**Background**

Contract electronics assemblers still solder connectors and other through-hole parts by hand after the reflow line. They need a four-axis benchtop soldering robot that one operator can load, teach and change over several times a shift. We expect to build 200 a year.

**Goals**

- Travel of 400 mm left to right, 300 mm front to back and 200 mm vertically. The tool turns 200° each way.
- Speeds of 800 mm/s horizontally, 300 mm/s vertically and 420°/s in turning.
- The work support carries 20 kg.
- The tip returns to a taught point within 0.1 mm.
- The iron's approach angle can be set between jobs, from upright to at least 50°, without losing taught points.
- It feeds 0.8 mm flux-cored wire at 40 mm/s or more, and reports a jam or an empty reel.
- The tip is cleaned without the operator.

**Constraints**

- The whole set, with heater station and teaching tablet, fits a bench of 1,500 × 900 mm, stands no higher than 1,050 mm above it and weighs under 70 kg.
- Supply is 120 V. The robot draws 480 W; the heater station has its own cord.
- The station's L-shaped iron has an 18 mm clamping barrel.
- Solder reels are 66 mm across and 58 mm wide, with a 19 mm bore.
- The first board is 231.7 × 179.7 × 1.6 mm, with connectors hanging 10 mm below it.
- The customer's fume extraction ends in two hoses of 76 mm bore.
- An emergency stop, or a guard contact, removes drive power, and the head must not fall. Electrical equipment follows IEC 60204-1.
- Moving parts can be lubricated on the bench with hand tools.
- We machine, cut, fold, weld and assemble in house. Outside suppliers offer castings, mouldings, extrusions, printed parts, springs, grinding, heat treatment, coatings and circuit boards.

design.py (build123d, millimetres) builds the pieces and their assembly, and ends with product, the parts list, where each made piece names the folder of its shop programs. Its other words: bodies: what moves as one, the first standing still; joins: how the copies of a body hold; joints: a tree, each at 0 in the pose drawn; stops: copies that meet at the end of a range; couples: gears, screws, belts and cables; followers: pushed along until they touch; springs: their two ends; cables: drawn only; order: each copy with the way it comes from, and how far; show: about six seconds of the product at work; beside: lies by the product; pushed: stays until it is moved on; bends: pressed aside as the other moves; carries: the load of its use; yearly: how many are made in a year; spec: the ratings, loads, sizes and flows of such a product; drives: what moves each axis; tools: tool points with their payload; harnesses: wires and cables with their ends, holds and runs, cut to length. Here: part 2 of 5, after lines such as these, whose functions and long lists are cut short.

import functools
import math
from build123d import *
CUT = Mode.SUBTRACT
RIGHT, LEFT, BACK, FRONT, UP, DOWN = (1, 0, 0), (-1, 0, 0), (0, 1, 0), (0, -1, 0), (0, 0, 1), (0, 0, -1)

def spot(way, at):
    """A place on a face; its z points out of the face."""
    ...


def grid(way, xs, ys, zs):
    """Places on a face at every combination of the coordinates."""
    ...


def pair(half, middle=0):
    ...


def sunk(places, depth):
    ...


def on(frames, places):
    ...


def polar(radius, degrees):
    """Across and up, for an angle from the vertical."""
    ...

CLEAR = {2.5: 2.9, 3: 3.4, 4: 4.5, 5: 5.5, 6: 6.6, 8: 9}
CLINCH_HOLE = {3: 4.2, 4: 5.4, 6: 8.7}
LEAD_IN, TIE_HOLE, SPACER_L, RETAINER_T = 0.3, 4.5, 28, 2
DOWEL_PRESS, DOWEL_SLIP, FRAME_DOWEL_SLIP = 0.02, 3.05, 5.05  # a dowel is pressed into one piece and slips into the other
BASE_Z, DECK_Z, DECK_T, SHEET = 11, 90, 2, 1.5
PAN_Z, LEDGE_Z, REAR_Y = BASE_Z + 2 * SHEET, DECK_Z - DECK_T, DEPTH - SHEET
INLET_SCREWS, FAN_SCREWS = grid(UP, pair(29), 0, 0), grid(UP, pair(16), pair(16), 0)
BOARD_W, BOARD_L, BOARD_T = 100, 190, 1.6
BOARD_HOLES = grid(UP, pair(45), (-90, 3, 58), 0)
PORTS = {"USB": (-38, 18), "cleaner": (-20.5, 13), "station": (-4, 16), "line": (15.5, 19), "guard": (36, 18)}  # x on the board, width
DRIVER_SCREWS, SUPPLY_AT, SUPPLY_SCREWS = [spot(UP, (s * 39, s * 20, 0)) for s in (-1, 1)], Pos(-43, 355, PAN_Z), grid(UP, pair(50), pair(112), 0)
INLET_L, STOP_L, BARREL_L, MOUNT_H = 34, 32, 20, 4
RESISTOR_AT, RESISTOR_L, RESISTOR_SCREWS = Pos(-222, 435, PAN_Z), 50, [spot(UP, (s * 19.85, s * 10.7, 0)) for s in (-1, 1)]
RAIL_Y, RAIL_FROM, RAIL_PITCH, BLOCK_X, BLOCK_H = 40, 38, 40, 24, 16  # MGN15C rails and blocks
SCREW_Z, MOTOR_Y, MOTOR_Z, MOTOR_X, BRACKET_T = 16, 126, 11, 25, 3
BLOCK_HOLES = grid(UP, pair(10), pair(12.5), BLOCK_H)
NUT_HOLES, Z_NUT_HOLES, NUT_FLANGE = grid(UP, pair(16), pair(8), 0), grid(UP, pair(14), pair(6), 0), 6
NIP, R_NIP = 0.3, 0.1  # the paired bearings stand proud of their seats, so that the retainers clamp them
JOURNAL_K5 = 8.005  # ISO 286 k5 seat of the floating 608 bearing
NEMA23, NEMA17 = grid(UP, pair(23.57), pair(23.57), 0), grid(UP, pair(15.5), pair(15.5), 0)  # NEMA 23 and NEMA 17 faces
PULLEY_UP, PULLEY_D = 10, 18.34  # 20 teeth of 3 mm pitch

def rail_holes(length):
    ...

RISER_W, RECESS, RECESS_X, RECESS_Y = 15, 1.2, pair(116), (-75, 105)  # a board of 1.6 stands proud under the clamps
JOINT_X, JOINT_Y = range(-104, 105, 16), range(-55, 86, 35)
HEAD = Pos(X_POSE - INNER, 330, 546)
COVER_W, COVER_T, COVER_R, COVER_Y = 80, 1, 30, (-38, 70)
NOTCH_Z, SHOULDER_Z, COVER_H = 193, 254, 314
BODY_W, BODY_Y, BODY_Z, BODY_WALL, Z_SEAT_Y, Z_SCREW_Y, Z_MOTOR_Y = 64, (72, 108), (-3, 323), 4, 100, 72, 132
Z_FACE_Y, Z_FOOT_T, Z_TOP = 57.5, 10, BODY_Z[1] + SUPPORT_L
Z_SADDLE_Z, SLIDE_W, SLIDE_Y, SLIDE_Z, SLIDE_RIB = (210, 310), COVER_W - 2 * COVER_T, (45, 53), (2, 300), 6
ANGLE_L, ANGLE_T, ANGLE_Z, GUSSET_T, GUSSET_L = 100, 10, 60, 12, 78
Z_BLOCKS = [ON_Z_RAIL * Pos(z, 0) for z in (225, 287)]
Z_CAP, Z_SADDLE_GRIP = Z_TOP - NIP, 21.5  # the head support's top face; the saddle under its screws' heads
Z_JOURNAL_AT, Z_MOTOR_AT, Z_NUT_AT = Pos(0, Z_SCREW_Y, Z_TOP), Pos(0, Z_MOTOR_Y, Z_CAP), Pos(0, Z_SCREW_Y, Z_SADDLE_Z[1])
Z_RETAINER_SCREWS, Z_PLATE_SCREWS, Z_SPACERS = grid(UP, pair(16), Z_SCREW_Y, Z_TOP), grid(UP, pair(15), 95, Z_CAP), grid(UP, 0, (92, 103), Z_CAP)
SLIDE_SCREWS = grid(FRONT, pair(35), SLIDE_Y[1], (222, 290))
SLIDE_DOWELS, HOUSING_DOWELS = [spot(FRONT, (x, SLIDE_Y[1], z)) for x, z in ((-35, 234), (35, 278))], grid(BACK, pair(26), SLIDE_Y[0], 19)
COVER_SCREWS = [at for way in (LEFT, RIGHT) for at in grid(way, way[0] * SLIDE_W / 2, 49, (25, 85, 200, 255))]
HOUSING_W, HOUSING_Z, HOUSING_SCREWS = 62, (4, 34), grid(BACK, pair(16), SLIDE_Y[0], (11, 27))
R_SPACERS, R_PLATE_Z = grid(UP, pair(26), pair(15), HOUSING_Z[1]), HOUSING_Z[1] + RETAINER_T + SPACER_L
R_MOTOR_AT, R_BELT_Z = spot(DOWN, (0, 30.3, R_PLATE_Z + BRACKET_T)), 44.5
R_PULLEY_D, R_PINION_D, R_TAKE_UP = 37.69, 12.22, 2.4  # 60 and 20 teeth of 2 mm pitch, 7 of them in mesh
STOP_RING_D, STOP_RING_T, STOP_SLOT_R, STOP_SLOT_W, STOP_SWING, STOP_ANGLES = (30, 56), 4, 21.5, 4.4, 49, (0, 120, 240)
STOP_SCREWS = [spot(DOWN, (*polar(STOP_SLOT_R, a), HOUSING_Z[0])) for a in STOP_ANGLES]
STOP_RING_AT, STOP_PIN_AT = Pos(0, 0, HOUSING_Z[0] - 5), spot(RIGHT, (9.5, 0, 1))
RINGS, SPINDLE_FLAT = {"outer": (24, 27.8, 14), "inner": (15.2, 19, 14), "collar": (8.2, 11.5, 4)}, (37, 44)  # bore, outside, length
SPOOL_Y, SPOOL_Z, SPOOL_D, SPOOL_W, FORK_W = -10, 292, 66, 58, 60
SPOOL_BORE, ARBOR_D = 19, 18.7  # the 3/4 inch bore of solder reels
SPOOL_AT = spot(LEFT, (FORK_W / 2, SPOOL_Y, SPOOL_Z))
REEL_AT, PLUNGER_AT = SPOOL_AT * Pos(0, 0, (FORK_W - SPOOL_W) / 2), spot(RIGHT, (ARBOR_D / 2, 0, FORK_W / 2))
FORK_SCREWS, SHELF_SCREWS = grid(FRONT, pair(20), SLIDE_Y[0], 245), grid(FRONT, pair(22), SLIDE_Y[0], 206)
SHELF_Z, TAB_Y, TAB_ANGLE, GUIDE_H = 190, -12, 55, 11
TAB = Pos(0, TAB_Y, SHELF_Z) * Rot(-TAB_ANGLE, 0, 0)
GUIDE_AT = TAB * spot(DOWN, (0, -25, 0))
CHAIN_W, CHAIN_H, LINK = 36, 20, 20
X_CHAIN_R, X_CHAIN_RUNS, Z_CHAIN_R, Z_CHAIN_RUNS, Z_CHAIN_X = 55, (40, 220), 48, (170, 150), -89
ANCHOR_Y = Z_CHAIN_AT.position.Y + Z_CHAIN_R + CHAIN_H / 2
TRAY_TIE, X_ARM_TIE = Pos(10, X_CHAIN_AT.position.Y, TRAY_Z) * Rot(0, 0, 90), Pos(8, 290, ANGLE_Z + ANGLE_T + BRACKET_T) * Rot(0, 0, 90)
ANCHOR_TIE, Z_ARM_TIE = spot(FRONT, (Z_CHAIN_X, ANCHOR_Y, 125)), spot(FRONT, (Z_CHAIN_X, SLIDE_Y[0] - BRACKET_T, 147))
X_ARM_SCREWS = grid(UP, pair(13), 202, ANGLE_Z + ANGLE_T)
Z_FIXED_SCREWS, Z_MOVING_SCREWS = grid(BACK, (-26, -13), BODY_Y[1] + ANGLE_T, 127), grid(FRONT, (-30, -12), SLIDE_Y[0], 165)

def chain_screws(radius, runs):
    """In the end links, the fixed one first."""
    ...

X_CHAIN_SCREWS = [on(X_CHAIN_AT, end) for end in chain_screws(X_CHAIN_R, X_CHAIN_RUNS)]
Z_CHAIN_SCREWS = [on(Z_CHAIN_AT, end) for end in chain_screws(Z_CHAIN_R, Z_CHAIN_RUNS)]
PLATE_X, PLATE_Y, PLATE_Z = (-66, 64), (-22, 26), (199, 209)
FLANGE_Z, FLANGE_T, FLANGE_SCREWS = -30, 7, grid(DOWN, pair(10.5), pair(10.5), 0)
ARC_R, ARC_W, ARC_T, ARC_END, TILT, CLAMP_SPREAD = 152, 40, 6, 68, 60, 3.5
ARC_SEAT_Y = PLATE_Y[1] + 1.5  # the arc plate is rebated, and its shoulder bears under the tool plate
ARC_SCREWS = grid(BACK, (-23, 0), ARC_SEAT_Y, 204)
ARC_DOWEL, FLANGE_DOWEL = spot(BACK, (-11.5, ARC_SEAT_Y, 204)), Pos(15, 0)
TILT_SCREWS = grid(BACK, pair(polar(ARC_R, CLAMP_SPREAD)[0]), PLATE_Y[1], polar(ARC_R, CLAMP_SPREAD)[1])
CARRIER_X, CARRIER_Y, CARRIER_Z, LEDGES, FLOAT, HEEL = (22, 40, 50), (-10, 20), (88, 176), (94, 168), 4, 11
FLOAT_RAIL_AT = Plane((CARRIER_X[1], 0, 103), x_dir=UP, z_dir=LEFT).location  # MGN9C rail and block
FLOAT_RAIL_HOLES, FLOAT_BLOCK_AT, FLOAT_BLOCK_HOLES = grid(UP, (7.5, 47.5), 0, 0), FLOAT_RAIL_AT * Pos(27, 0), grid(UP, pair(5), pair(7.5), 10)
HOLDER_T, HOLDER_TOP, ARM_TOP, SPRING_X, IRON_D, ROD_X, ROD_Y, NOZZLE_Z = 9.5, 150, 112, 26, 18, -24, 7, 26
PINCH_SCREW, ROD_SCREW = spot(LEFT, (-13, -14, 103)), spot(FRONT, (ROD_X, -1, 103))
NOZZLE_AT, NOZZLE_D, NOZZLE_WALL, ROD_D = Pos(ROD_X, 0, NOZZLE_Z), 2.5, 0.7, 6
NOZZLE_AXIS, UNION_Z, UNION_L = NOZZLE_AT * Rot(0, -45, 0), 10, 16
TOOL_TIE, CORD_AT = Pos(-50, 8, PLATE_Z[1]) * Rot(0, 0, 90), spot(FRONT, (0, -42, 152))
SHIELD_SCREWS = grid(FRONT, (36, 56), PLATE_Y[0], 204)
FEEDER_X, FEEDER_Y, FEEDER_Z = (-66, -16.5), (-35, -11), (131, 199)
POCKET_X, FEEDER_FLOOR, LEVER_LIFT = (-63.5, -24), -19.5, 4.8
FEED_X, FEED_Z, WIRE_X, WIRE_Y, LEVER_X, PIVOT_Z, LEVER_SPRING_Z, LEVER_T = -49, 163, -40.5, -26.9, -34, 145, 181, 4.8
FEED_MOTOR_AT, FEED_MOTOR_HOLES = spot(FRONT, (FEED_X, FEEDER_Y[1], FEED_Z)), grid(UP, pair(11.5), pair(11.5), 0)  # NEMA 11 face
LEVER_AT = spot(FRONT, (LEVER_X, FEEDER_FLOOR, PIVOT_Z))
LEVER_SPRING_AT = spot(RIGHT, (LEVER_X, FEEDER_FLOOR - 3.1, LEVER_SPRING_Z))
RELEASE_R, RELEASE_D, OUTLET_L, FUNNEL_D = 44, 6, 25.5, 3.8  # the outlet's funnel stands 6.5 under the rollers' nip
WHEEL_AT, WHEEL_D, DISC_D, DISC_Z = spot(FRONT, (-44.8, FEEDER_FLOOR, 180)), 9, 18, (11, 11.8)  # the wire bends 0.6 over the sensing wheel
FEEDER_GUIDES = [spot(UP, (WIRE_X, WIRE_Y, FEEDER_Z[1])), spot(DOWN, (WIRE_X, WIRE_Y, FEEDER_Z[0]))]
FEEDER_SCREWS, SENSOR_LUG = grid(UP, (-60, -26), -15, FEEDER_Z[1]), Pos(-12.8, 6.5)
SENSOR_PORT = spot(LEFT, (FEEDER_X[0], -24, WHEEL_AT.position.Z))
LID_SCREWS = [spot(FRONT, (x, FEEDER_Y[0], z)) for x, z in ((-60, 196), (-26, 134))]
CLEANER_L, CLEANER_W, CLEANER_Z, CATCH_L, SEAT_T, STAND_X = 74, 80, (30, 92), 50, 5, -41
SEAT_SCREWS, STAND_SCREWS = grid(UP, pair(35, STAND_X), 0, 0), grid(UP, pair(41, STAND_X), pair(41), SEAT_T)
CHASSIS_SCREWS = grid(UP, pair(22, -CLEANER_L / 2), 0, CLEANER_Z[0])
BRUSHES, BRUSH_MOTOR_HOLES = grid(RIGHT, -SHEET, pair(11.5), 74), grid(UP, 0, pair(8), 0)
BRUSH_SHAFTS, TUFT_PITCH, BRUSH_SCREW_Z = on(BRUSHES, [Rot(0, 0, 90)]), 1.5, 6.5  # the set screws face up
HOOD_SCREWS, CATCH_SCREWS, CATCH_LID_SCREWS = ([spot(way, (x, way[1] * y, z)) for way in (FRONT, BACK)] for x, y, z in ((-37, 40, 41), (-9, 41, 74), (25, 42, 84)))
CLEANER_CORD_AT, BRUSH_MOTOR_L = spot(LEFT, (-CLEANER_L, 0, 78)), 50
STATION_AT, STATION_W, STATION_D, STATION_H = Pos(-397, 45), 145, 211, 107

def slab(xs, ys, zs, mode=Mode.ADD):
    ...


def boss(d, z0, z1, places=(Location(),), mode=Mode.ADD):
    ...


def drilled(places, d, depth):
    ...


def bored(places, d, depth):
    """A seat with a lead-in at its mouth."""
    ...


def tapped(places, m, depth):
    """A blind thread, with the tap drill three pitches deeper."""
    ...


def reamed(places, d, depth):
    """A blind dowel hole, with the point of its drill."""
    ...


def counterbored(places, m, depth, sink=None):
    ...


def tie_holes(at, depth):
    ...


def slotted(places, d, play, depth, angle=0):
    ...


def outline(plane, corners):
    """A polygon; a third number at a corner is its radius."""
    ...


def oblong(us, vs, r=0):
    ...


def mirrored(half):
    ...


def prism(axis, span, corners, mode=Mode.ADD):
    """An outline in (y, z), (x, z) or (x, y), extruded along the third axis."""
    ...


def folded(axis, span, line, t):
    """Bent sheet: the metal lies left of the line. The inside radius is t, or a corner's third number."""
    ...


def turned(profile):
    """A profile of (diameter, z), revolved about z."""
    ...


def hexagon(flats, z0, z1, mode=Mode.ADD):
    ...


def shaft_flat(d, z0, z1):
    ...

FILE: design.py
def make_z_motor_plate():
    with BuildPart() as p:
        prism("z", (Z_CAP, Z_CAP + BRACKET_T), oblong(pair(21), (Z_SCREW_Y + 15, Z_MOTOR_Y + 23), 2))
        drilled(sunk(Z_PLATE_SCREWS + Z_SPACERS, -BRACKET_T), CLEAR[3], BRACKET_T)
        slotted(sunk([Z_MOTOR_AT], -BRACKET_T), 22.3, 2, BRACKET_T, 90)
        slotted(sunk(on(Z_MOTOR_AT, NEMA17), -BRACKET_T), CLEAR[3], 2, BRACKET_T, 90)
    return p.part


def make_z_belt_cover():
    with BuildPart() as p:
        low, top, front, back = Z_CAP + 1, Z_CAP + BRACKET_T + SPACER_L + 1, Z_FACE_Y - 1.5, Z_MOTOR_Y + 25
        folded("y", (front + 2.5, back - 2.5), [(23, low), (23, top), (-23, top), (-23, low)], 1)
        folded("x", pair(20.5), [(back, low), (back, top), (front, top), (front, low)], 1)
        drilled(sunk(Z_SPACERS, Z_CAP - top), CLEAR[3], 1)
    return p.part


def make_z_saddle():
    with BuildPart() as p:
        front, back = Z_FACE_Y + 1.5, Z_SEAT_Y - BLOCK_H
        prism("z", Z_SADDLE_Z, mirrored([(27, back), (27, BODY_Y[0] - 1), (SLIDE_W / 2 - 0.3, BODY_Y[0] - 1), (SLIDE_W / 2 - 0.3, SLIDE_Y[1]), (31, SLIDE_Y[1]), (31, front)]))
        drilled([Z_NUT_AT], 12, Z_SADDLE_Z[1] - Z_SADDLE_Z[0])
        bored([Z_NUT_AT], 20.1, 21)
        tapped(on(Z_NUT_AT, Z_NUT_HOLES), 3, 7)
        counterbored(sunk(on(Z_BLOCKS, BLOCK_HOLES), front - back), 3, back - front, back - front - Z_SADDLE_GRIP)
        tapped(SLIDE_SCREWS, 4, 9.5)
        drilled(SLIDE_DOWELS, 3 - DOWEL_PRESS, 8)
    return p.part


def make_z_slide_plate():
    with BuildPart() as p:
        t = SLIDE_Y[1] - SLIDE_Y[0]
        slab(pair(SLIDE_W / 2), SLIDE_Y, SLIDE_Z)
        for x in pair((SLIDE_W - SLIDE_RIB) / 2):
            slab(pair(SLIDE_RIB / 2, x), (SLIDE_Y[1], COVER_Y[1]), (12, Z_SADDLE_Z[0] - 0.5))
        prism("y", SLIDE_Y, oblong(pair(26), (54, 157), 7), CUT)
        drilled(sunk(SLIDE_SCREWS, -t), CLEAR[4], t)
        counterbored(sunk(HOUSING_SCREWS, -t), 4, t)
        drilled(sunk(SLIDE_DOWELS + HOUSING_DOWELS, -t), DOWEL_SLIP, t)
        drilled(FORK_SCREWS + SHELF_SCREWS, 3, t)
        drilled(Z_MOVING_SCREWS, 4, t)
        tapped(COVER_SCREWS, 3, 6)
    return p.part


def make_head_cover():
    with BuildPart() as p:
        half, (front, back) = COVER_W / 2, COVER_Y
        flat, centre = half - COVER_R, front + COVER_R
        folded("z", (0, COVER_H), [(0, front), (half, front, COVER_R - COVER_T), (half, back)], COVER_T)
        slab((0, flat), COVER_Y, (NOTCH_Z, COVER_H), CUT)
        # Round the nose the edge rises as a helix, a straight cut in the flat.
        wedge = outline(Plane.XY.offset(NOTCH_Z), [(flat, centre), (flat, centre - 50), (flat - 50, centre - 50), (flat - 50, centre + 10)]).face()
        spiral = Solid.extrude_linear_with_rotation(wedge, (flat, centre, NOTCH_Z), (0, 0, SHOULDER_Z - NOTCH_Z), 90)
        add(spiral.split(Plane.YZ.offset(flat)), mode=CUT)
        prism("x", (0, half), [(front, SHOULDER_Z), (centre, SHOULDER_Z), (back - 8, COVER_H), (front, COVER_H)], CUT)
        prism("x", (0, half), [(back - 20, 0), (back, 0), (back, 10)], CUT)
        mirror(about=Plane.YZ)
        prism("x", (-half, COVER_T - half), oblong((14, back + 10), (100, 184), 5), CUT)  # for the chain bracket and the R cables
        drilled(sunk(COVER_SCREWS, -COVER_T), 3.8, COVER_T)
    return p.part


def make_spool_fork():
    with BuildPart() as p:
        half = FORK_W / 2 + SHEET
        folded("z", (230, 310), [(half, -30), (half, SLIDE_Y[0]), (-half, SLIDE_Y[0]), (-half, -30)], SHEET)
        prism("x", pair(half), [(50, 230), (20, 230), (SPOOL_Y - 14, 279, 12), (SPOOL_Y - 14, SPOOL_Z + 14, 12), (7, SPOOL_Z + 14, 8), (36, 282), (50, 282)], Mode.INTERSECT)
        drilled([SPOOL_AT], CLINCH_HOLE[6], SHEET)
        drilled([spot(LEFT, (-half, SPOOL_Y, SPOOL_Z))], ARBOR_D + 0.6, SHEET)
        drilled(sunk(FORK_SCREWS, -SHEET), CLEAR[3], SHEET)
    return p.part


def make_spool_shaft():
    with BuildPart() as p:
        head = FORK_W + SHEET + 0.5
        turned([(0, -7), (4.6, -7), (6, -6.3), (6, -1.6), (4.6, -1.6), (4.6, 0), (ARBOR_D - 3, 0), (ARBOR_D, 2.5), (ARBOR_D, head), (23, head), (23, head + 7.5), (22, head + 8), (0, head + 8)])
        drilled([PLUNGER_AT], 6 - DOWEL_PRESS, 7.6)  # its ball drags in the reel's bore, and comes out with the shaft
    return p.part


def make_head_shelf():
    with BuildPart() as p:
        tip = (TAB * Pos(0, -34)).position
        folded("x", pair(SLIDE_W / 2 - 1), [(TAB_Y + 5, SHELF_Z), (SLIDE_Y[0], SHELF_Z), (SLIDE_Y[0], SHELF_Z + 24)], SHEET)
        folded("x", pair(14), [(tip.Y, tip.Z), (TAB_Y, SHELF_Z), (TAB_Y + 5, SHELF_Z)], SHEET)
        drilled([GUIDE_AT], 6.2, SHEET)
        drilled(sunk(SHELF_SCREWS, -SHEET), CLEAR[3], SHEET)
    return p.part


def tube_fitting(nose):
    turned([*nose, (4.7, -8), (6, -7.3), (6, -1.5), (4.6, -1.5), (4.6, 0), (9, 0), (9, 4), (6, 4), (6, 10.5), (5, GUIDE_H), (1.5, GUIDE_H)])
    tapped([Pos(0, 0, GUIDE_H)], 3, 6)  # the PTFE tube screws in


def make_wire_guide():
    with BuildPart() as p:
        tube_fitting([(1.5, -13), (2.4, -13), (4, -10), (4, -8)])
    return p.part


def make_outlet_guide():
    with BuildPart() as p:
        tube_fitting([(1.5, 2 - OUTLET_L), (FUNNEL_D, -OUTLET_L), (4.7, -OUTLET_L)])
    return p.part


def make_x_chain_arm():
    with BuildPart() as p:
        z = ANGLE_Z + ANGLE_T
        prism("z", (z, z + BRACKET_T), [(-22, 194, 3), (22, 194, 3), (22, 240), (50, 270), (50, 310, 3), (-22, 310, 3)])
        drilled(sunk(X_ARM_SCREWS, -BRACKET_T), CLEAR[4], BRACKET_T)
        drilled(on(HEAD.inverse(), X_CHAIN_SCREWS[1]), 3, BRACKET_T)
        tie_holes(X_ARM_TIE, BRACKET_T)
    return p.part


def make_z_chain_anchor():
    with BuildPart() as p:
        y = BODY_Y[1] + ANGLE_T
        folded("z", (110, 170), [(Z_CHAIN_X - 25, ANCHOR_Y), (-44, ANCHOR_Y), (-44, y), (0, y)], BRACKET_T)
        prism("y", (y - 1, ANCHOR_Y + 5), [(Z_CHAIN_X - 19, 117, 3), (-7, 117, 3), (-7, 136, 3), (-58, 136, 3), (Z_CHAIN_X + 19, 160, 3), (Z_CHAIN_X - 19, 160, 3)], Mode.INTERSECT)
        drilled(sunk(Z_FIXED_SCREWS, -BRACKET_T), CLEAR[4], BRACKET_T)
        drilled(Z_CHAIN_SCREWS[0], 3, BRACKET_T)
        tie_holes(ANCHOR_TIE, BRACKET_T)
    return p.part


def make_z_chain_arm():
    with BuildPart() as p:
        y = SLIDE_Y[0] - BRACKET_T
        prism("y", (y, SLIDE_Y[0]), [(Z_CHAIN_X - 19, 139, 3), (Z_CHAIN_X + 19, 139), (Z_CHAIN_X + 34, 154), (-4, 154, 3), (-4, 180, 3), (Z_CHAIN_X - 19, 180, 3)])
        drilled(sunk(Z_MOVING_SCREWS, -BRACKET_T), CLEAR[4], BRACKET_T)
        drilled(Z_CHAIN_SCREWS[1], 3, BRACKET_T)
        tie_holes(Z_ARM_TIE, BRACKET_T)
    return p.part


# ================================================================ R axis

def make_r_housing():
    with BuildPart() as p:
        top = HOUSING_Z[1] - R_NIP
        prism("z", (HOUSING_Z[0], top), mirrored([(HOUSING_W / 2, -21, 5), (HOUSING_W / 2, SLIDE_Y[0])]))
        boss(24, *HOUSING_Z, mode=CUT)
        bored([Pos(0, 0, top)], 28, 28 - R_NIP)  # a pair of 71902 bearings
        tapped(sunk(R_SPACERS, R_NIP), 3, 6)
        tapped(HOUSING_SCREWS, 4, 10)
        tapped(STOP_SCREWS, 3, 5.5)
        drilled(HOUSING_DOWELS, 3 - DOWEL_PRESS, 8)
    return p.part


def make_r_retainer():
    with BuildPart() as p:
        prism("z", (0, RETAINER_T), oblong(pair(HOUSING_W / 2), pair(21), 5))
        boss(24, 0, RETAINER_T, mode=CUT)
        drilled(sunk(R_SPACERS, HOUSING_Z[1] - RETAINER_T), CLEAR[3], RETAINER_T)
    return p.part


def make_r_stop_ring():
    with BuildPart() as p:
        with BuildSketch():
            Circle(STOP_RING_D[1] / 2)
            Circle(STOP_RING_D[0] / 2, mode=CUT)
            with Locations((-13.5, 0)):
                Rectangle(6, 5)
            for a in STOP_ANGLES:
                SlotArc(Edge.make_circle(STOP_SLOT_R, start_angle=90.5 - a - STOP_SWING, end_angle=89.5 - a + STOP_SWING), STOP_SLOT_W, mode=CUT)
        extrude(amount=STOP_RING_T)
    return p.part


def make_r_spindle(seat=15):
    with BuildPart() as p:
        neck = FLANGE_Z + FLANGE_T
        turned([(8, FLANGE_Z - 3), (11.4, FLANGE_Z - 3), (11.98, FLANGE_Z - 2.7), (11.98, FLANGE_Z), (39, FLANGE_Z), (39, neck - 1), (37, neck), (19, neck, 2), (19, 6),
                (seat, 6), (seat, 54.2), (14.4, 54.5), (10.6, 54.5), (10.6, 56.5), (12, 56.5), (12, 62.3), (10.6, 63), (8, 63)])  # M12 x 1
        shaft_flat(15, *SPINDLE_FLAT)
        drilled(sunk(FLANGE_SCREWS, FLANGE_Z), 4, FLANGE_T)
        drilled([FLANGE_DOWEL * Pos(0, 0, neck)], DOWEL_SLIP, FLANGE_T)
        drilled([STOP_PIN_AT], 4 - DOWEL_PRESS, 7)
    return p.part


def spacer_ring(bore, outside, length, stock=0):
    turned(oblong((bore, outside), (0, length + stock)))


def make_r_outer_spacer(stock=0):
    with BuildPart() as p:
        spacer_ring(*RINGS["outer"], stock)
    return p.part


def make_r_inner_spacer(stock=0):
    with BuildPart() as p:
        spacer_ring(*RINGS["inner"], stock)
    return p.part


def make_screw_collar():
    with BuildPart() as p:
        spacer_ring(*RINGS["collar"])
    return p.part


def make_r_motor_plate():
    with BuildPart() as p:
        prism("z", (R_PLATE_Z, R_PLATE_Z + BRACKET_T), mirrored([(HOUSING_W / 2, -22, 5), (HOUSING_W / 2, 30), (21, 40), (21, 51.5, 2)]))
        slotted(sunk(R_SPACERS, HOUSING_Z[1] - R_PLATE_Z - BRACKET_T), CLEAR[3], R_TAKE_UP, BRACKET_T, 90)  # the plate slides to tension the belt
        drilled(sunk([R_MOTOR_AT], -BRACKET_T), 22.3, BRACKET_T)
        drilled(sunk(on(R_MOTOR_AT, NEMA17), -BRACKET_T), CLEAR[3], BRACKET_T)
    return p.part


# ================================================================ Soldering tool

def make_tool_plate():
    with BuildPart() as p:
        t = PLATE_Z[1] - PLATE_Z[0]
        prism("z", PLATE_Z, oblong(PLATE_X, (PLATE_Y[0], ARC_SEAT_Y), 3))
        bored([Pos(0, 0, PLATE_Z[1])], 12, t)
        counterbored(sunk(FLANGE_SCREWS, PLATE_Z[0]), 4, t)
        counterbored(sunk(FEEDER_SCREWS, -t), 3, t)
        tie_holes(TOOL_TIE, t)
        tapped(ARC_SCREWS, 4, 9)
        reamed([ARC_DOWEL, FLANGE_DOWEL * Pos(0, 0, PLATE_Z[1])], 3 - DOWEL_PRESS, t)
        tapped(SHIELD_SCREWS, 3, 6)
    return p.part


def make_arc_plate():
    with BuildPart() as p:
        back, inner, outer = PLATE_Y[1] + ARC_T, ARC_R - ARC_W / 2, ARC_R + ARC_W / 2
        with BuildSketch(Plane.XZ.offset(-back)) as face:
            Circle(outer)
            with Locations((-30, 0)):
                Rectangle(38, PLATE_Z[1], align=Align.MIN)
            Circle(inner, mode=CUT)
            Polygon((0, 0), polar(2 * outer, ARC_END), (-30, 2 * outer), (-30, 0), align=None, mode=Mode.INTERSECT)
            fillet(face.vertices().filter_by(lambda v: v.Y < PLATE_Z[0]), 5)
            SlotArc(Edge.make_circle(ARC_R, start_angle=90 - TILT - CLAMP_SPREAD, end_angle=90 + CLAMP_SPREAD), 4.1, mode=CUT)
        extrude(amount=ARC_T)
        marks = [polar(r, a) for r in (inner + 6, outer - 6) for a in range(5, ARC_END, 5)]
        drilled([spot(BACK, (x, back, z)) for x, z in marks], 3.4, ARC_T)
        slab(PLATE_X, (PLATE_Y[1], ARC_SEAT_Y), PLATE_Z, CUT)
        drilled(sunk(ARC_SCREWS, -ARC_T), CLEAR[4], ARC_T)
        drilled(sunk([ARC_DOWEL], -ARC_T), DOWEL_SLIP, ARC_T)
    return p.part


def make_iron_carrier():
    with BuildPart() as p:
        (nose, leg, right), (low, top) = CARRIER_X, CARRIER_Z
        heel = [(right - HEEL, low), (right, low + HEEL * math.tan(math.radians(TILT)))]  # stays 10 above the work at full tilt
        prism("y", (CARRIER_Y[1], PLATE_Y[1]), [(nose, low), *heel, (right, top), (nose, top), (nose, 168, 6), (-16, 168, 4), (-16, 136, 4), (nose, 136, 6)])
        prism("y", CARRIER_Y, [(nose, low), *heel, (right, top), (nose, top), (nose, LEDGES[1]), (leg, LEDGES[1], 6), (leg, LEDGES[0], 6), (nose, LEDGES[0])])
        drilled(TILT_SCREWS, 4, 6)
        drilled(on(FLOAT_RAIL_AT, FLOAT_RAIL_HOLES), 3, right - leg)
        drilled([Pos(SPRING_X, 0, top)], 3, top - LEDGES[1])
    return p.part


def make_iron_holder():
    with BuildPart() as p:
        face = CARRIER_X[0] + 8
        prism("z", (LEDGES[0], ARM_TOP), [(face, 13), (-30, 13, 2), (-30, -1, 2), (-13, -1, 4.5), (-13, -19), (13, -19), (face - 10, -12, 5), (face, -12)])
        slab((face - HOLDER_T, face), (-12, 13), (ARM_TOP, HOLDER_TOP))
        bored([Pos(0, 0, ARM_TOP)], IRON_D, ARM_TOP - LEDGES[0])
        drilled([PINCH_SCREW], CLEAR[4], 13)
        tapped([PINCH_SCREW], 4, 21.5)
        slab(pair(1), (-19, 0), (LEDGES[0], ARM_TOP), CUT)
        drilled([Pos(ROD_X, ROD_Y, ARM_TOP)], ROD_D + 0.1, ARM_TOP - LEDGES[0])
        drilled([ROD_SCREW], 3, 8)
        drilled(sunk(on(FLOAT_BLOCK_AT, FLOAT_BLOCK_HOLES), -HOLDER_T), CLEAR[3], HOLDER_T)
        drilled([Pos(SPRING_X, 0, HOLDER_TOP)], 5.5, 3)  # spring seat
    return p.part


def make_nozzle_rod():
    with BuildPart() as p:
        boss(ROD_D, 0, 97)
    return p.part


def make_nozzle_clamp():
    with BuildPart() as p:
        with BuildSketch(Plane.XZ.offset(-14)):
            RegularPolygon(8, 8, major_radius=False, rotation=22.5)
        extrude(amount=20)
        drilled([Pos(0, ROD_Y, 8)], ROD_D + 0.1, 16)
        drilled([Rot(0, -45, 0) * Pos(0, 0, 8)], NOZZLE_D + 0.1, 16)
        drilled([spot(FRONT, (0, -6, 0))], 3, 6)
        drilled([spot(BACK, (0, 14, 0))], 3, 7)
    return p.part


def make_nozzle():
    with BuildPart() as p:
        spacer_ring(NOZZLE_D - 2 * NOZZLE_WALL, NOZZLE_D, 42)
    return p.part


def make_nozzle_union():
    """Its skirt is crimped on the nozzle; the PTFE tube screws into its head, and a cone leads the wire on."""
    with BuildPart() as p:
        bore = NOZZLE_D - 2 * NOZZLE_WALL
        turned([(NOZZLE_D, 0), (4.2, 0), (4.2, 5), (6, 6), (6, UNION_L), (bore, UNION_L), (bore, 6.4), (NOZZLE_D, 6)])
        tapped([Pos(0, 0, UNION_L)], 3, 6)
    return p.part


def make_cable_shield():
    with BuildPart() as p:
        folded("z", (182, 224), [(26, PLATE_Y[0] - SHEET), (78, PLATE_Y[0] - SHEET), (78, 18)], SHEET)
        fillet(p.edges().filter_by(Axis.Y).group_by(Axis.X)[0] + p.edges().filter_by(Axis.X).group_by(Axis.Y)[-1], 3)
        drilled(sunk(SHIELD_SCREWS, -SHEET), CLEAR[3], SHEET)
    return p.part


def make_feeder_body():
    with BuildPart() as p:
        wall = FEEDER_Y[1] - FEEDER_FLOOR
        slab(FEEDER_X, FEEDER_Y, FEEDER_Z)
        prism("y", (FEEDER_Y[0], FEEDER_FLOOR), oblong(POCKET_X, (FEEDER_Z[0] + 6, FEEDER_Z[1] - 6), 4.5), CUT)
        drilled(sunk([FEED_MOTOR_AT], -wall), 22.1, wall)
        counterbored(sunk(on(FEED_MOTOR_AT, FEED_MOTOR_HOLES), -wall), 2.5, wall)
        drilled([LEVER_AT, WHEEL_AT, WHEEL_AT * SENSOR_LUG], 3, wall)
        drilled([SENSOR_PORT], 8, POCKET_X[0] - FEEDER_X[0])
        drilled([spot(RIGHT, (FEEDER_X[1], LEVER_SPRING_AT.position.Y, LEVER_SPRING_Z))], 6, FEEDER_X[1] - POCKET_X[1])
        drilled(FEEDER_GUIDES, 6, 6)
        tapped(FEEDER_SCREWS, 3, 7)
        tapped(LID_SCREWS, 3, 6)
    return p.part


def make_feeder_lid():
    with BuildPart() as p:
        prism("y", (FEEDER_Y[0] - 1, FEEDER_Y[0]), oblong(FEEDER_X, FEEDER_Z, 1))
        drilled(sunk(LID_SCREWS, -1), CLEAR[3], 1)
        throw = polar(RELEASE_R, LEVER_LIFT)[0]
        slotted([spot(FRONT, (LEVER_X + throw / 2 - 0.3, FEEDER_Y[0] - 1, PIVOT_Z + RELEASE_R))], RELEASE_D + 0.7, throw, 1)
    return p.part


# The 40 degree edge sinks 0.25 into the wire, down to its flux, under 33 N; the lever presses with 42 N.
# Wedged in its groove it pulls with about 19 N, more than the wire bears.
ROLLER_RIM = [(16, -2.4), (16, -0.15), (16.7, -0.02), (16.7, 0.02), (16, 0.15), (16, 2.4)]


def make_feed_roller(rim=ROLLER_RIM):
    with BuildPart() as p:
        turned([(5, -9), (13, -9), (13, -2.4, 0.5), *rim, (5, 2.4)])
        drilled([spot(RIGHT, (6.5, 0, -5.7))], 3, 6.5)
    return p.part


def make_pinch_roller():
    with BuildPart() as p:
        turned([(4.05, 0.1), (14, 0.1), (14, 2), (12.2, 2), (12.2, 3), (14, 3), (14, LEVER_T + 0.1), (4.05, LEVER_T + 0.1)])
    return p.part


def make_pinch_lever():
    with BuildPart() as p:
        seat = LEVER_SPRING_Z - PIVOT_Z
        top = RELEASE_R + 3.3
        prism("z", (0.1, LEVER_T + 0.1), [(-4, -4, 3), (4, -4, 3), (4, seat - 4), (0, seat - 4, 1.5), (0, seat + 4, 1.5), (4, seat + 4), (4, top, 3), (-4, top, 3)])
        boss(4.05, 0, 5, mode=CUT)
        drilled(grid(UP, 0, (FEED_Z - PIVOT_Z, RELEASE_R), 5), 3, 5)
    return p.part


def make_release_pin():  # a thumb frees the wire with 19 N, and lifts the pinch roller 1.5 with 27 N
    with BuildPart() as p:
        turned([(0, -4.7), (2.4, -4.7), (3, -4.4), (3, -1.5), (2.3, -1.5), (2.3, 0), (RELEASE_D, 0), (RELEASE_D, 22), (RELEASE_D - 2, 23), (0, 23)])
    return p.part


def make_sensing_wheel():
    """Only the wire turns its knurled drum: when the disc's pulses lag behind the feed motor, the wire has jammed or run out."""
    with BuildPart() as p:
        turned([(4.05, 0.2), (WHEEL_D, 0.2), (WHEEL_D, DISC_Z[0]), (DISC_D, DISC_Z[0]), (DISC_D, DISC_Z[1]), (4.05, DISC_Z[1])])
        drilled([Pos(*polar(7, a + 15), DISC_Z[1]) for a in range(0, 360, 30)], 1.8, 1)
    return p.part


# ================================================================ Tip cleaner

def make_cleaner_seat():
    with BuildPart() as p:
        prism("z", (0, SEAT_T), oblong(pair(55, STAND_X), pair(50), 3))
        drilled(STAND_SCREWS, 4, SEAT_T)
        drilled(sunk(SEAT_SCREWS, -SEAT_T), CLEAR[4], SEAT_T)
    return p.part


def make_cleaner_stand():
    with BuildPart() as p:
        top = CLEANER_Z[0] - SHEET
        folded("x", pair(49, STAND_X), [(-48, SEAT_T), (-28, SEAT_T), (-28, top), (28, top), (28, SEAT_T), (48, SEAT_T)], SHEET)
        slotted(sunk(STAND_SCREWS, -SHEET), CLEAR[4], 4, SHEET)
        drilled(CHASSIS_SCREWS, CLINCH_HOLE[3], SHEET)
    return p.part


def make_cleaner_chassis():
    with BuildPart() as p:
        low, top, half = CLEANER_Z[0], CLEANER_Z[1] - 2, CLEANER_W / 2 - 1
        folded("y", pair(half - 4), [(-CLEANER_L, top), (-CLEANER_L, low), (0, low), (0, top)], SHEET)
        folded("x", (4 - CLEANER_L, -4), [(-half, low + 18), (-half, low), (half, low), (half, low + 18)], SHEET)
        drilled(sunk(CHASSIS_SCREWS, -SHEET), CLEAR[3], SHEET)
        drilled(sunk(HOOD_SCREWS, 1), CLINCH_HOLE[3], SHEET)
        drilled(sunk(BRUSHES, -SHEET), 7.3, SHEET)
        drilled(sunk(on(BRUSHES, BRUSH_MOTOR_HOLES), -SHEET), CLEAR[2.5], SHEET)
        drilled([CLEANER_CORD_AT], 8, SHEET)
    return p.part


def make_cleaner_hood():
    with BuildPart() as p:
        (low, top), half = CLEANER_Z, CLEANER_W / 2
        folded("x", (-CLEANER_L, 0), [(half, low), (half, top), (-half, top), (-half, low)], 1)
        drilled(HOOD_SCREWS, 3.8, 1)
        drilled(sunk(CATCH_SCREWS, 1), CLINCH_HOLE[3], 1)
        slotted(grid(UP, 7 - CLEANER_L, range(-30, 31, 10), top), 2.5, 3, 1)
    return p.part


def make_catch_box():
    with BuildPart() as p:
        low, top, half = CLEANER_Z[0] + 0.5, CLEANER_Z[1] - 1, CLEANER_W / 2 + 1
        folded("x", (3, CATCH_L - 2.5), [(-half, top), (-half, low), (half, low), (half, top)], 1)
        folded("y", pair(half - 2.5), [(0.5, low + 14), (0.5, low), (CATCH_L, low), (CATCH_L, top)], 1)  # the lip keeps the dross in when the box is off
        folded("z", (52, 77), [(CATCH_L - 10, -half - 1.2), (CATCH_L, -half - 1.2), (CATCH_L, half + 1.2), (CATCH_L - 10, half + 1.2)], 1)
        for y in (-half, half - 1):
            prism("y", (y, y + 1), [(0.5, low + 3), (3, low + 3), (3, top), (0.5, top), (0.5, 82), (-16, 82, 4), (-16, 66, 4), (0.5, 66)])
        prism("x", (CATCH_L - 1, CATCH_L), oblong(pair(16), (top - 26, top + 5), 1), CUT)
        drilled(CATCH_SCREWS, 3.8, 1)
        drilled(sunk(CATCH_LID_SCREWS, 1), CLINCH_HOLE[3], 1)
    return p.part


def make_catch_lid():
    with BuildPart() as p:
        top, half = CLEANER_Z[1] + 1.5, CLEANER_W / 2 + 2
        folded("x", (0.5, CATCH_L), [(half, top - 15), (half, top), (-half, top), (-half, top - 15)], 1)
        prism("z", (top - 1, top), [(10, -32, 1), (34, -32, 1), (34, -16), (CATCH_L, -16), (CATCH_L, 16), (34, 16), (34, 32, 1), (10, 32, 1)], CUT)
        drilled(CATCH_LID_SCREWS, 3.8, 1)
    return p.part


def make_motion_board():
    with BuildPart() as p:
        slab(pair(BOARD_W / 2), pair(BOARD_L / 2), (0, BOARD_T))
        drilled(sunk(BOARD_HOLES, -BOARD_T), 3.2, BOARD_T)
        drilled(grid(UP, (PORTS["cleaner"][0], PORTS["station"][0], *pair(2.36, PORTS["line"][0])), BOARD_L / 2 - 4.6, BOARD_T), 3, BOARD_T)  # Micro-Fit pegs
    return p.part


# ================================================================ Bought parts

CAP_HEAD = {2.5: 4.5, 3: 5.5, 4: 7, 5: 8.5, 6: 10}
BUTTON_HEAD = {3: 5.7, 4: 7.6}
KEY = {2.5: 2, 3: 2.5, 4: 3, 5: 4, 6: 5}
NUTS = {"ISO4032 M3": (5.5, 2.4), "ISO10511 M4": (7, 3.2), "ISO4035 M6": (10, 3), "ISO4035 M8x1": (13, 4), "ISO4035 M12x1": (18, 6)}
MOTOR_THREAD = {2.5: 3.5, 3: 4.5, 4: 6.5}
CLINCH_BODY = {3: (6.3, 1.5), 4: (7.9, 2), 6: (11, 4)}


@functools.cache
def make_standard(name):
    kind, size = name.split()
    m, length = ([float(v) for v in size.lstrip("M").split("x")] + [0])[:2]
    shank = [(0, -length), (0.76 * m, -length), (m, 0.12 * m - length), (m, 0)]
    with BuildPart() as p:
        if kind == "ISO4762":
            turned(shank + [(CAP_HEAD[m], 0), (CAP_HEAD[m], 0.9 * m), (CAP_HEAD[m] - 0.17 * m, m), (0, m)])
            hexagon(KEY[m], 0.45 * m, m, CUT)
        elif kind == "ISO7380":
            turned(shank + [(BUTTON_HEAD[m], 0), (BUTTON_HEAD[m], 0.1 * m), (1.3 * m, 0.55 * m, 0.4 * m), (0, 0.55 * m)])
            hexagon(KEY[m] - 0.5, 0.22 * m, m, CUT)
        elif kind == "ISO4026":
            turned(shank + [(0, 0)])
            hexagon(m / 2, -m / 2, 0, CUT)
        elif kind == "ISO2338":
            turned([(0, 0), (0.8 * m, 0), (m, 0.1 * m), (m, length - 0.1 * m), (0.8 * m, length), (0, length)])
        elif kind == "ISO7089":
            spacer_ring(4.3, 9, 0.8)
        elif kind == "STUD":
            boss(m, 0, length)
        elif kind == "CLINCH":
            (d, h), hole = CLINCH_BODY[m], CLINCH_HOLE[m]
            turned([(m, -0.9), (hole, -0.9), (hole, 0), (d, 0), (d, h), (m, h)])
        else:
            hexagon(NUTS[name][0], 0, NUTS[name][1])
            boss(m, 0, NUTS[name][1], mode=CUT)
            if kind == "ISO10511":
                turned([(m, 3.2), (6.6, 3.2), (5.6, 5), (m, 5)])
    return p.part


def make_ring(bore, outside, width):
    with BuildPart() as p:
        spacer_ring(bore, outside, width)
    return p.part


SPRINGS = {"float": (0.5, 5, 21), "pinch": (0.7, 4.8, 12.5)}  # wire, outside, fitted length


def coil(name):
    wire, outside, length = SPRINGS[name]
    return make_ring(outside - 2 * wire, outside, length)


def make_float_spring():
    return coil("float")


def make_pinch_spring():
    return coil("pinch")


def make_spool_plunger():
    with BuildPart() as p:
        ball = (SPOOL_BORE - ARBOR_D) / 2
        turned([(0, -7.6), (5.4, -7.6), (6, -7.3), (6, -0.6), (0, -0.6)])
        with Locations((0, 0, ball - 2.5)):
            Sphere(2.5)
    return p.part


def make_workpiece():
    """A through-hole board, solder side up, with its connectors hanging under it."""
    with BuildPart() as p:
        slab(*((a + 0.15, b - 0.15) for a, b in (RECESS_X, RECESS_Y)), (0, BOARD_T))
        for y in JOINT_Y:
            slab(pair(JOINT_X[-1] + 4), pair(4, y), (-10, 0))
        with Locations(*grid(UP, JOINT_X, JOINT_Y, BOARD_T + 0.75)):
            Cone(1.4, 0.4, 1.5)
    return p.part


def make_brake_resistor():
    with BuildPart() as p:
        prism("x", pair(RESISTOR_L / 2), mirrored([(14.5, 0), (14.5, 2), (7.5, 2), (7.5, 16, 2)]))
        drilled(sunk(RESISTOR_SCREWS, -2), CLEAR[3], 2)
    return p.part


EARTH_BLADE = Pos(-8, 0) * Rot(0, -60, 0)


def make_earth_tab():
    with BuildPart() as p:
        tip = (EARTH_BLADE * Pos(0, 0, 10)).position
        folded("y", pair(3.15), [(tip.X, tip.Z), (-8, 0), (0, 0)], 0.8)  # DIN 46244 blade 6.3 x 0.8
        boss(8.5, 0, 0.8)
        boss(4.3, 0, 0.8, mode=CUT)
    return p.part


def make_strap_post():
    with BuildPart() as p:
        turned([(0, -6.5), (4, -6.5), (4, 0), (7, 0), (7, 5), (9, 5), (9, 12), (6, 14), (6, 18), (4, 18), (4, 4), (0, 4)])  # 4 mm banana socket
    return p.part

def make_thumb_screw(length):
    with BuildPart() as p:
        turned([(0, -length), (3, -length), (3, 0), (7, 0), (7, 2), (12, 2), (12, 7, 1), (0, 7)])
        drilled([Pos(*polar(6.2, a), 7) for a in range(0, 360, 30)], 1.4, 5)
    return p.part


def make_shoulder_screw(length):
    with BuildPart() as p:
        turned([(0, -4), (3, -4), (3, 0), (3.98, 0), (3.98, length), (6.5, length), (6.5, length + 2.5), (0, length + 2.5)])
        hexagon(2, length + 0.8, length + 2.5, CUT)
    return p.part


def make_spacer():
    with BuildPart() as p:
        hexagon(5.5, 0, SPACER_L)
        boss(3, -7, 0)
        drilled([Pos(0, 0, SPACER_L)], 3, 9)
    return p.part


def make_foot():
    with BuildPart() as p:
        turned([(0, 0), (26, 0, 2), (30, PAN_Z - SHEET), (8, PAN_Z - SHEET), (8, PAN_Z + 10), (0, PAN_Z + 10)])
    return p.part


def make_bumper():
    with BuildPart() as p:
        turned([(0, -6), (3, -6), (3, 0), (8, 0), (7, 10, 1), (0, 10)])
    return p.part


def rail_section(w, h, play=0):
    return mirrored([(w / 2 + play, 0), (w / 2 + play, h - 3.5), (w / 2 - 1 + play, h - 2.5), (w / 2 + play, h - 1.5), (w / 2 + play, h + play)])


def make_rail(length):
    with BuildPart() as p:
        prism("x", (0, length), rail_section(15, 10))
        counterbored(sunk(rail_holes(length), -10), 3, 10, 4.5)
    return p.part


def make_rail_block():
    with BuildPart() as p:
        slab(pair(13.5), pair(16), (4, BLOCK_H))
        slab(pair(21), pair(15.5), (4, BLOCK_H - 0.5))
        prism("x", pair(21), rail_section(15, 10, 0.02), CUT)
        drilled(BLOCK_HOLES, 3, 4)
    return p.part


def make_float_rail():
    with BuildPart() as p:
        prism("x", (0, 55), rail_section(9, 6.5))
        drilled(sunk(FLOAT_RAIL_HOLES, -6.5), 3.5, 6.5)
        drilled(sunk(FLOAT_RAIL_HOLES, -6.5), 6, 3.5)
    return p.part


def make_float_block():
    with BuildPart() as p:
        slab(pair(9.5), pair(10), (2, 10))
        slab(pair(14.5), pair(9.7), (2, 9.7))
        prism("x", pair(14.5), rail_section(9, 6.5, 0.02), CUT)
        drilled(FLOAT_BLOCK_HOLES, 3, 3)
    return p.part


def make_ball_screw(d, span):
    """span: from the outer face of the fixed bearings to the floating bearing's shoulder."""
    with BuildPart() as p:
        groove = -span - 7  # DIN 471, 8 mm shaft
        turned([(0, groove - 3), (7, groove - 3), (8, groove - 2.5), (8, groove - 0.9), (7.6, groove - 0.9), (7.6, groove), (JOURNAL_K5, groove), (JOURNAL_K5, -span),
                (d, -span), (d, -14), (8, -14), (8, PULLEY_UP), (6.35, PULLEY_UP), (6.35, 28), (0, 28)])
        shaft_flat(6.35, PULLEY_UP, 28)
    return p.part


def make_circlip():
    with BuildPart() as p:
        turned(oblong((7.6, 10.4), (-0.8, 0)))
        slab((4, 7), pair(3), (-0.8, 0))
        slab((0, 7), pair(0.5), (-0.8, 0), CUT)
        drilled(grid(UP, 5.7, pair(1.75), 0), 1.2, 0.8)
    return p.part


def make_ball_nut(d, body, length, flange, holes):
    with BuildPart() as p:
        turned([(d, -length), (body, -length), (body, 0), (flange, 0), (flange, NUT_FLANGE), (d, NUT_FLANGE)])
        slab(pair(flange), pair(body / 2 + 1), (-length, NUT_FLANGE), Mode.INTERSECT)
        drilled(sunk(holes, -NUT_FLANGE), CLEAR[3], NUT_FLANGE)
        drilled(sunk(holes, -NUT_FLANGE), 5.8, NUT_FLANGE / 2)
    return p.part


def make_stator(size, stack, length, pilot, holes, m, shaft, socket):
    """A motor's housing: end bells, lamination stack, and the case of its encoder or brake with the socket."""
    with BuildPart() as p:
        for span, corner in (((-8, 0), 3), ((8 - stack, -8), 6), ((-stack, 8 - stack), 3), ((-length, -stack), 5)):
            half = size / 2
            prism("z", span, mirrored([(half - corner, -half), (half, corner - half), (half, half - corner), (half - corner, half)]))
        boss(pilot, 0, 1.6)
        drilled(holes, m, MOTOR_THREAD[m])
        boss(shaft + 0.05, -stack, 2, mode=CUT)
        boss(round(0.62 * size) + 0.4, 7 - stack, -7, mode=CUT)
        with Locations(socket):
            Box(21 if size > 30 else 14, 9, 8, align=(Align.CENTER, Align.CENTER, Align.MAX))
    return p.part


def make_rotor(size, stack, shaft, reach):
    with BuildPart() as p:
        boss(shaft, 1 - stack, reach)
        boss(round(0.62 * size), 8 - stack, -8)
        shaft_flat(shaft, 4, reach)
    return p.part


XY_SOCKET, Z_SOCKET, R_SOCKET, FEED_SOCKET = spot(DOWN, (0, 0, -116)), spot(BACK, (0, 25, -112)), spot(LEFT, (-25, 0, -42)), spot(LEFT, (-18, 0, -56))


def make_brush_motor():
    with BuildPart() as p:
        turned([(0, -BRUSH_MOTOR_L), (20, -BRUSH_MOTOR_L, 1), (20, -20), (22, -20), (22, 0), (7, 0), (7, 2), (4.05, 2), (4.05, -10), (0, -10)])
        drilled(BRUSH_MOTOR_HOLES, 2.5, 6)
    return p.part


def make_brush_shaft():
    with BuildPart() as p:
        boss(4, -9, 15)
        shaft_flat(4, 4, 15)
    return p.part


def make_brush():
    with BuildPart() as p:
        turned([(4, 3), (11, 3), (11, 10), (8, 10), (8, 30.4), (3, 30.4), (3, 34), (0, 34), (0, 15.5), (4, 15.5)])
        drilled([spot(RIGHT, (5.5, 0, BRUSH_SCREW_Z))], 3, 5.5)
    return p.part


def make_bristles():
    with BuildPart() as p:
        rows = [10.3 + TUFT_PITCH * k for k in range(14)]
        turned([(8, 10), (8.6, 10), *(c for z in rows for c in ((8.6, z), (25, z), (25, z + 0.2), (8.6, z + 0.2))), (8.6, 30.4), (8, 30.4)])
    return p.part


def make_pulley(bore, d, teeth, width, hub, nose=0, flanges=2):
    """A flanged timing pulley, hub first."""
    with BuildPart() as p:
        z = 9 if nose else 6
        boss(d, z + 1, z + 1 + width)
        boss(1.9 * d / teeth, z + 1, z + 1 + width, [Pos(*polar(d / 2 - 0.15, 360 * k / teeth)) for k in range(teeth)], CUT)
        boss(hub, nose, z)
        if nose:
            boss(bore + 4, 0, nose)
        for flange in (z, z + 1 + width)[:flanges]:
            boss(round(d + 4), flange, flange + 1)
        boss(bore, 0, z + width + 2, mode=CUT)
        drilled([spot(RIGHT, (hub / 2, 0, (z + nose) / 2))], 3, hub / 2)
    return p.part


def make_belt(d0, d1, centres, width, pitch):
    with BuildPart() as p:
        lean = math.degrees(math.asin((d0 - d1) / 2 / centres))
        with BuildSketch() as band:
            for back, mode in ((0.4 * pitch, Mode.ADD), (0, CUT)):
                (y0, x0), (y1, x1) = (polar(d / 2 + back, 90 - lean) for d in (d0, d1))
                with BuildLine():
                    ThreePointArc((x0, y0), (-d0 / 2 - back, 0), (x0, -y0))
                    Line((x0, -y0), (centres + x1, -y1))
                    ThreePointArc((centres + x1, -y1), (centres + d1 / 2 + back, 0), (centres + x1, y1))
                    Line((centres + x1, y1), (x0, y0))
                make_face(mode=mode)
            if d0 == d1:
                with Locations(*((x, y) for x in range(9, int(centres) - 8, pitch) for y in pair(d0 / 2))):
                    Rectangle(pitch / 2, 0.7 * pitch)
        extrude(band.sketch, width)
    return p.part


def make_chain(radius, runs):
    """An energy chain round its bend: side links with their pins, cross bars, and an open link at each end."""
    with BuildPart() as p:
        for h, w, mode in ((CHAIN_H, CHAIN_W, Mode.ADD), (CHAIN_H - 3, CHAIN_W - 9, CUT)):
            with BuildSketch(Plane.XZ):
                Circle(radius + h / 2)
                Circle(radius - h / 2, mode=CUT)
                Rectangle(2 * radius, 4 * radius, align=(Align.MAX, Align.CENTER), mode=CUT)
                for run, z in zip(runs, pair(radius)):
                    with Locations((-run / 2, z)):
                        Rectangle(run, h)
            extrude(amount=w / 2, both=True, mode=mode)
        count = round(math.pi * radius / LINK)
        pins = [Pos(-x, 0, z) for run, z in zip(runs, pair(radius)) for x in range(LINK, run, LINK)]
        pins += [Rot(0, 180 * k / count, 0) * Pos(0, 0, radius) for k in range(count + 1)]
        with Locations(*pins):
            Box(7, CHAIN_W - 9, CHAIN_H + 2, mode=CUT)
        with Locations(*on(pins, grid(UP, 0, 0, pair(CHAIN_H / 2)))):
            Box(2, CHAIN_W, 8, mode=CUT)
        drilled(on(pins, [spot(way, (0, way[1] * CHAIN_W / 2, 0)) for way in (FRONT, BACK)]), 5, 1)
        for run, z, screws in zip(runs, pair(radius), chain_screws(radius, runs)):
            slab((-run, LINK - run), pair(CHAIN_W / 2 - 4.5), (z, z + CHAIN_H), CUT)
            drilled(sunk(screws, -SHEET), CLEAR[3], SHEET)
    return p.part


def make_spool():
    with BuildPart() as p:
        turned([(SPOOL_BORE, 0), (SPOOL_D, 0), (SPOOL_D, 3), (26, 3), (26, SPOOL_W - 3), (SPOOL_D, SPOOL_W - 3), (SPOOL_D, SPOOL_W), (SPOOL_BORE, SPOOL_W)])
    return p.part


def make_solder_coil():
    with BuildPart() as p:
        turned(oblong((26, 42), (3, SPOOL_W - 3)))
    return p.part


def make_iron():
    with BuildPart() as p:
        turned([(5.5, 72), (12, 72), (15, 75), (15, 84), (13, 84), (13, 88), (IRON_D - 0.03, 88), (IRON_D - 0.03, ARM_TOP), (22, ARM_TOP), (22, 134), (0, 134), (0, 100), (5.5, 100)])
    return p.part


def make_iron_elbow():
    with BuildPart() as p:
        turned([(0, 134), (26, 134), (26, 168, 5), (0, 168)])
        socket = sunk([CORD_AT], 42)
        boss(20, 0, 24, socket)
        boss(17, 24, 30, socket)  # M17 x 1 circular socket
    return p.part


def make_iron_plug():
    with BuildPart() as p:
        turned([(17, -18), (22, -18), (22, -8), (14, -8), (14, 0), (0, 0), (0, -11.5), (17, -11.5)])
    return p.part


def make_tip():
    with BuildPart() as p:
        turned([(0, 0), (1.2, 0), (6.5, 11), (6.5, 18), (8, 19), (8, 24), (5.5, 26), (5.5, 100), (0, 100)])
    return p.part


def make_wire_sensor():
    """A light barrier astride the sensing wheel's disc; the origin is on the wheel's axis."""
    with BuildPart() as p:
        slab((-16, -9.6), (-2.5, 10), (0, 6))
        slab((-16, -5.3), pair(2.5), (0, 14.8))
        slab((-9.6, 0), pair(2.5), (DISC_Z[0] - 0.8, DISC_Z[1] + 0.8), CUT)
        boss(3.2, 0, 6, [SENSOR_LUG], CUT)
    return p.part


def make_stop_switch():
    with BuildPart() as p:
        turned([(0, -STOP_L), (21, -STOP_L), (21, -14), (22, -14), (22, 0), (48, 0), (48, 2, 1), (28, 2), (28, 6), (0, 6)])
    return p.part


def make_stop_button():
    with BuildPart() as p:
        turned([(0, 6), (20, 6), (20, 9), (31, 10), (31, 17, 3), (14, 19, 20), (0, 19)])
    return p.part


def make_panel_unit(d, lens):
    """A push button or a lamp with a threaded barrel."""
    with BuildPart() as p:
        turned([(0, -BARREL_L), (d - 1, -BARREL_L), (d - 1, -11), (d, -11), (d, 0), (d + 4, 0), (d + 3, 1.5), (d - 2, 1.5), (d - 2, lens, 0.8), (0, lens)])
    return p.part


def make_inlet():
    with BuildPart() as p:
        prism("z", (0, 3), oblong(pair(34), pair(16), 4))
        prism("z", (-INLET_L, 0), oblong(pair(23.7), pair(13.7), 2))
        prism("z", (-15, 3), [(x + 9, y) for x, y in mirrored([(12.5, -8.5), (12.5, 3.5), (7.5, 8.5)])], CUT)  # IEC 60320 C14
        for x, y, top in ((2, -2, -4), (9, 2, -1), (16, -2, -4)):
            slab(pair(1, x), pair(2, y), (-15, top))
        prism("x", (-21, -10), [(-9, 3), (9, 3), (9, 8), (-9, 4)])
        drilled(sunk(INLET_SCREWS, -3), CLEAR[3], 3)
    return p.part


def make_battery_holder():
    with BuildPart() as p:
        turned([(0, -INLET_L), (17, -INLET_L), (17, -10), (18, -10), (18, 0), (22, 0), (22, 3), (19, 3), (19, 8, 1), (0, 8)])
        slab(pair(7), pair(0.8), (6.5, 8), CUT)
    return p.part


def make_fan():
    with BuildPart() as p:
        prism("z", (0, 10), oblong(pair(20), pair(20), 3))
        boss(38, 0, 10, mode=CUT)
        boss(18, 0, 9)
        slab(pair(19.5), pair(1), (0, 1.5))
        slab(pair(1), pair(19.5), (0, 1.5))
        with Locations(*(Rot(0, 0, a) * Pos(13, 0, 5.5) * Rot(35, 0, 0) for a in range(0, 360, 72))):
            Box(10, 8, 0.8)
        drilled(sunk(FAN_SCREWS, -10), CLEAR[3], 10)
    return p.part


def make_grommet(hole, bore, wall=SHEET, lip=2):
    with BuildPart() as p:
        turned([(bore, -wall - lip), (hole + 2 * lip, -wall - lip), (hole + 2 * lip, -wall), (hole, -wall), (hole, 0), (hole + 4, 0), (hole + 4, 2, 1), (bore, 2)])
    return p.part


DRIVER_SOCKETS = {"motor": spot(RIGHT, (39, -6, 13)), "in": spot(UP, (-18, 16, 24)), "out": spot(UP, (-18, -16, 24))}


def make_driver():
    with BuildPart() as p:
        slab(pair(43), pair(27.5), (0, 2))
        slab(pair(35), pair(27.5), (2, 21))
        for x in range(0, 30, 5):
            slab((x, x + 2), pair(20), (19, 21), CUT)
        drilled(sunk(DRIVER_SCREWS, -2), CLEAR[3], 2)
        for name, at in DRIVER_SOCKETS.items():
            with Locations(at):
                Box(21 if name == "motor" else 13, 9, 5, align=(Align.CENTER, Align.CENTER, Align.MAX))
    return p.part


def make_supply():
    with BuildPart() as p:
        slab(pair(57.5), pair(116), (0, 2))
        slab(pair(57.5), (-107.5, 95), (2, 30))
        slab(pair(43), (95, 107.5), (2, 18))
        for y in range(-90, 80, 16):
            slab(pair(45), (y, y + 4), (29, 30), CUT)
        drilled(sunk(SUPPLY_SCREWS, -2), 4, 2)
    return p.part


def make_tie_mount():
    with BuildPart() as p:
        slab(pair(6), pair(6), (0, MOUNT_H))
        slab(pair(6), pair(2), (1, 2.8), CUT)
    return p.part


STATION_FACE = Pos(0, 0, 30) * Rot(79, 0, 0)


def make_station():
    with BuildPart() as p:
        top = (STATION_FACE * Pos(0, 78)).position
        prism("x", pair(STATION_W / 2), [(0, 4, 2), (STATION_D, 4, 2), (STATION_D, STATION_H, 3), (top.Y, top.Z, 3), (0, 30)])
        boss(16, 0, 4, grid(UP, pair(55), (25, STATION_D - 25), 0))
        prism("y", (-3, 0), oblong((-53, -33), (9, 23), 1))
    return p.part


def make_station_fascia():
    with BuildPart() as p:
        prism("z", (0, 1.5), oblong(pair(STATION_W / 2 - 2), (2, 74), 3))
        prism("z", (0, 1.5), oblong(pair(29), (40, 62), 4), CUT)
        boss(11, 1.5, 3.5, grid(UP, pair(9) + pair(27), 26, 0))
    return p.part
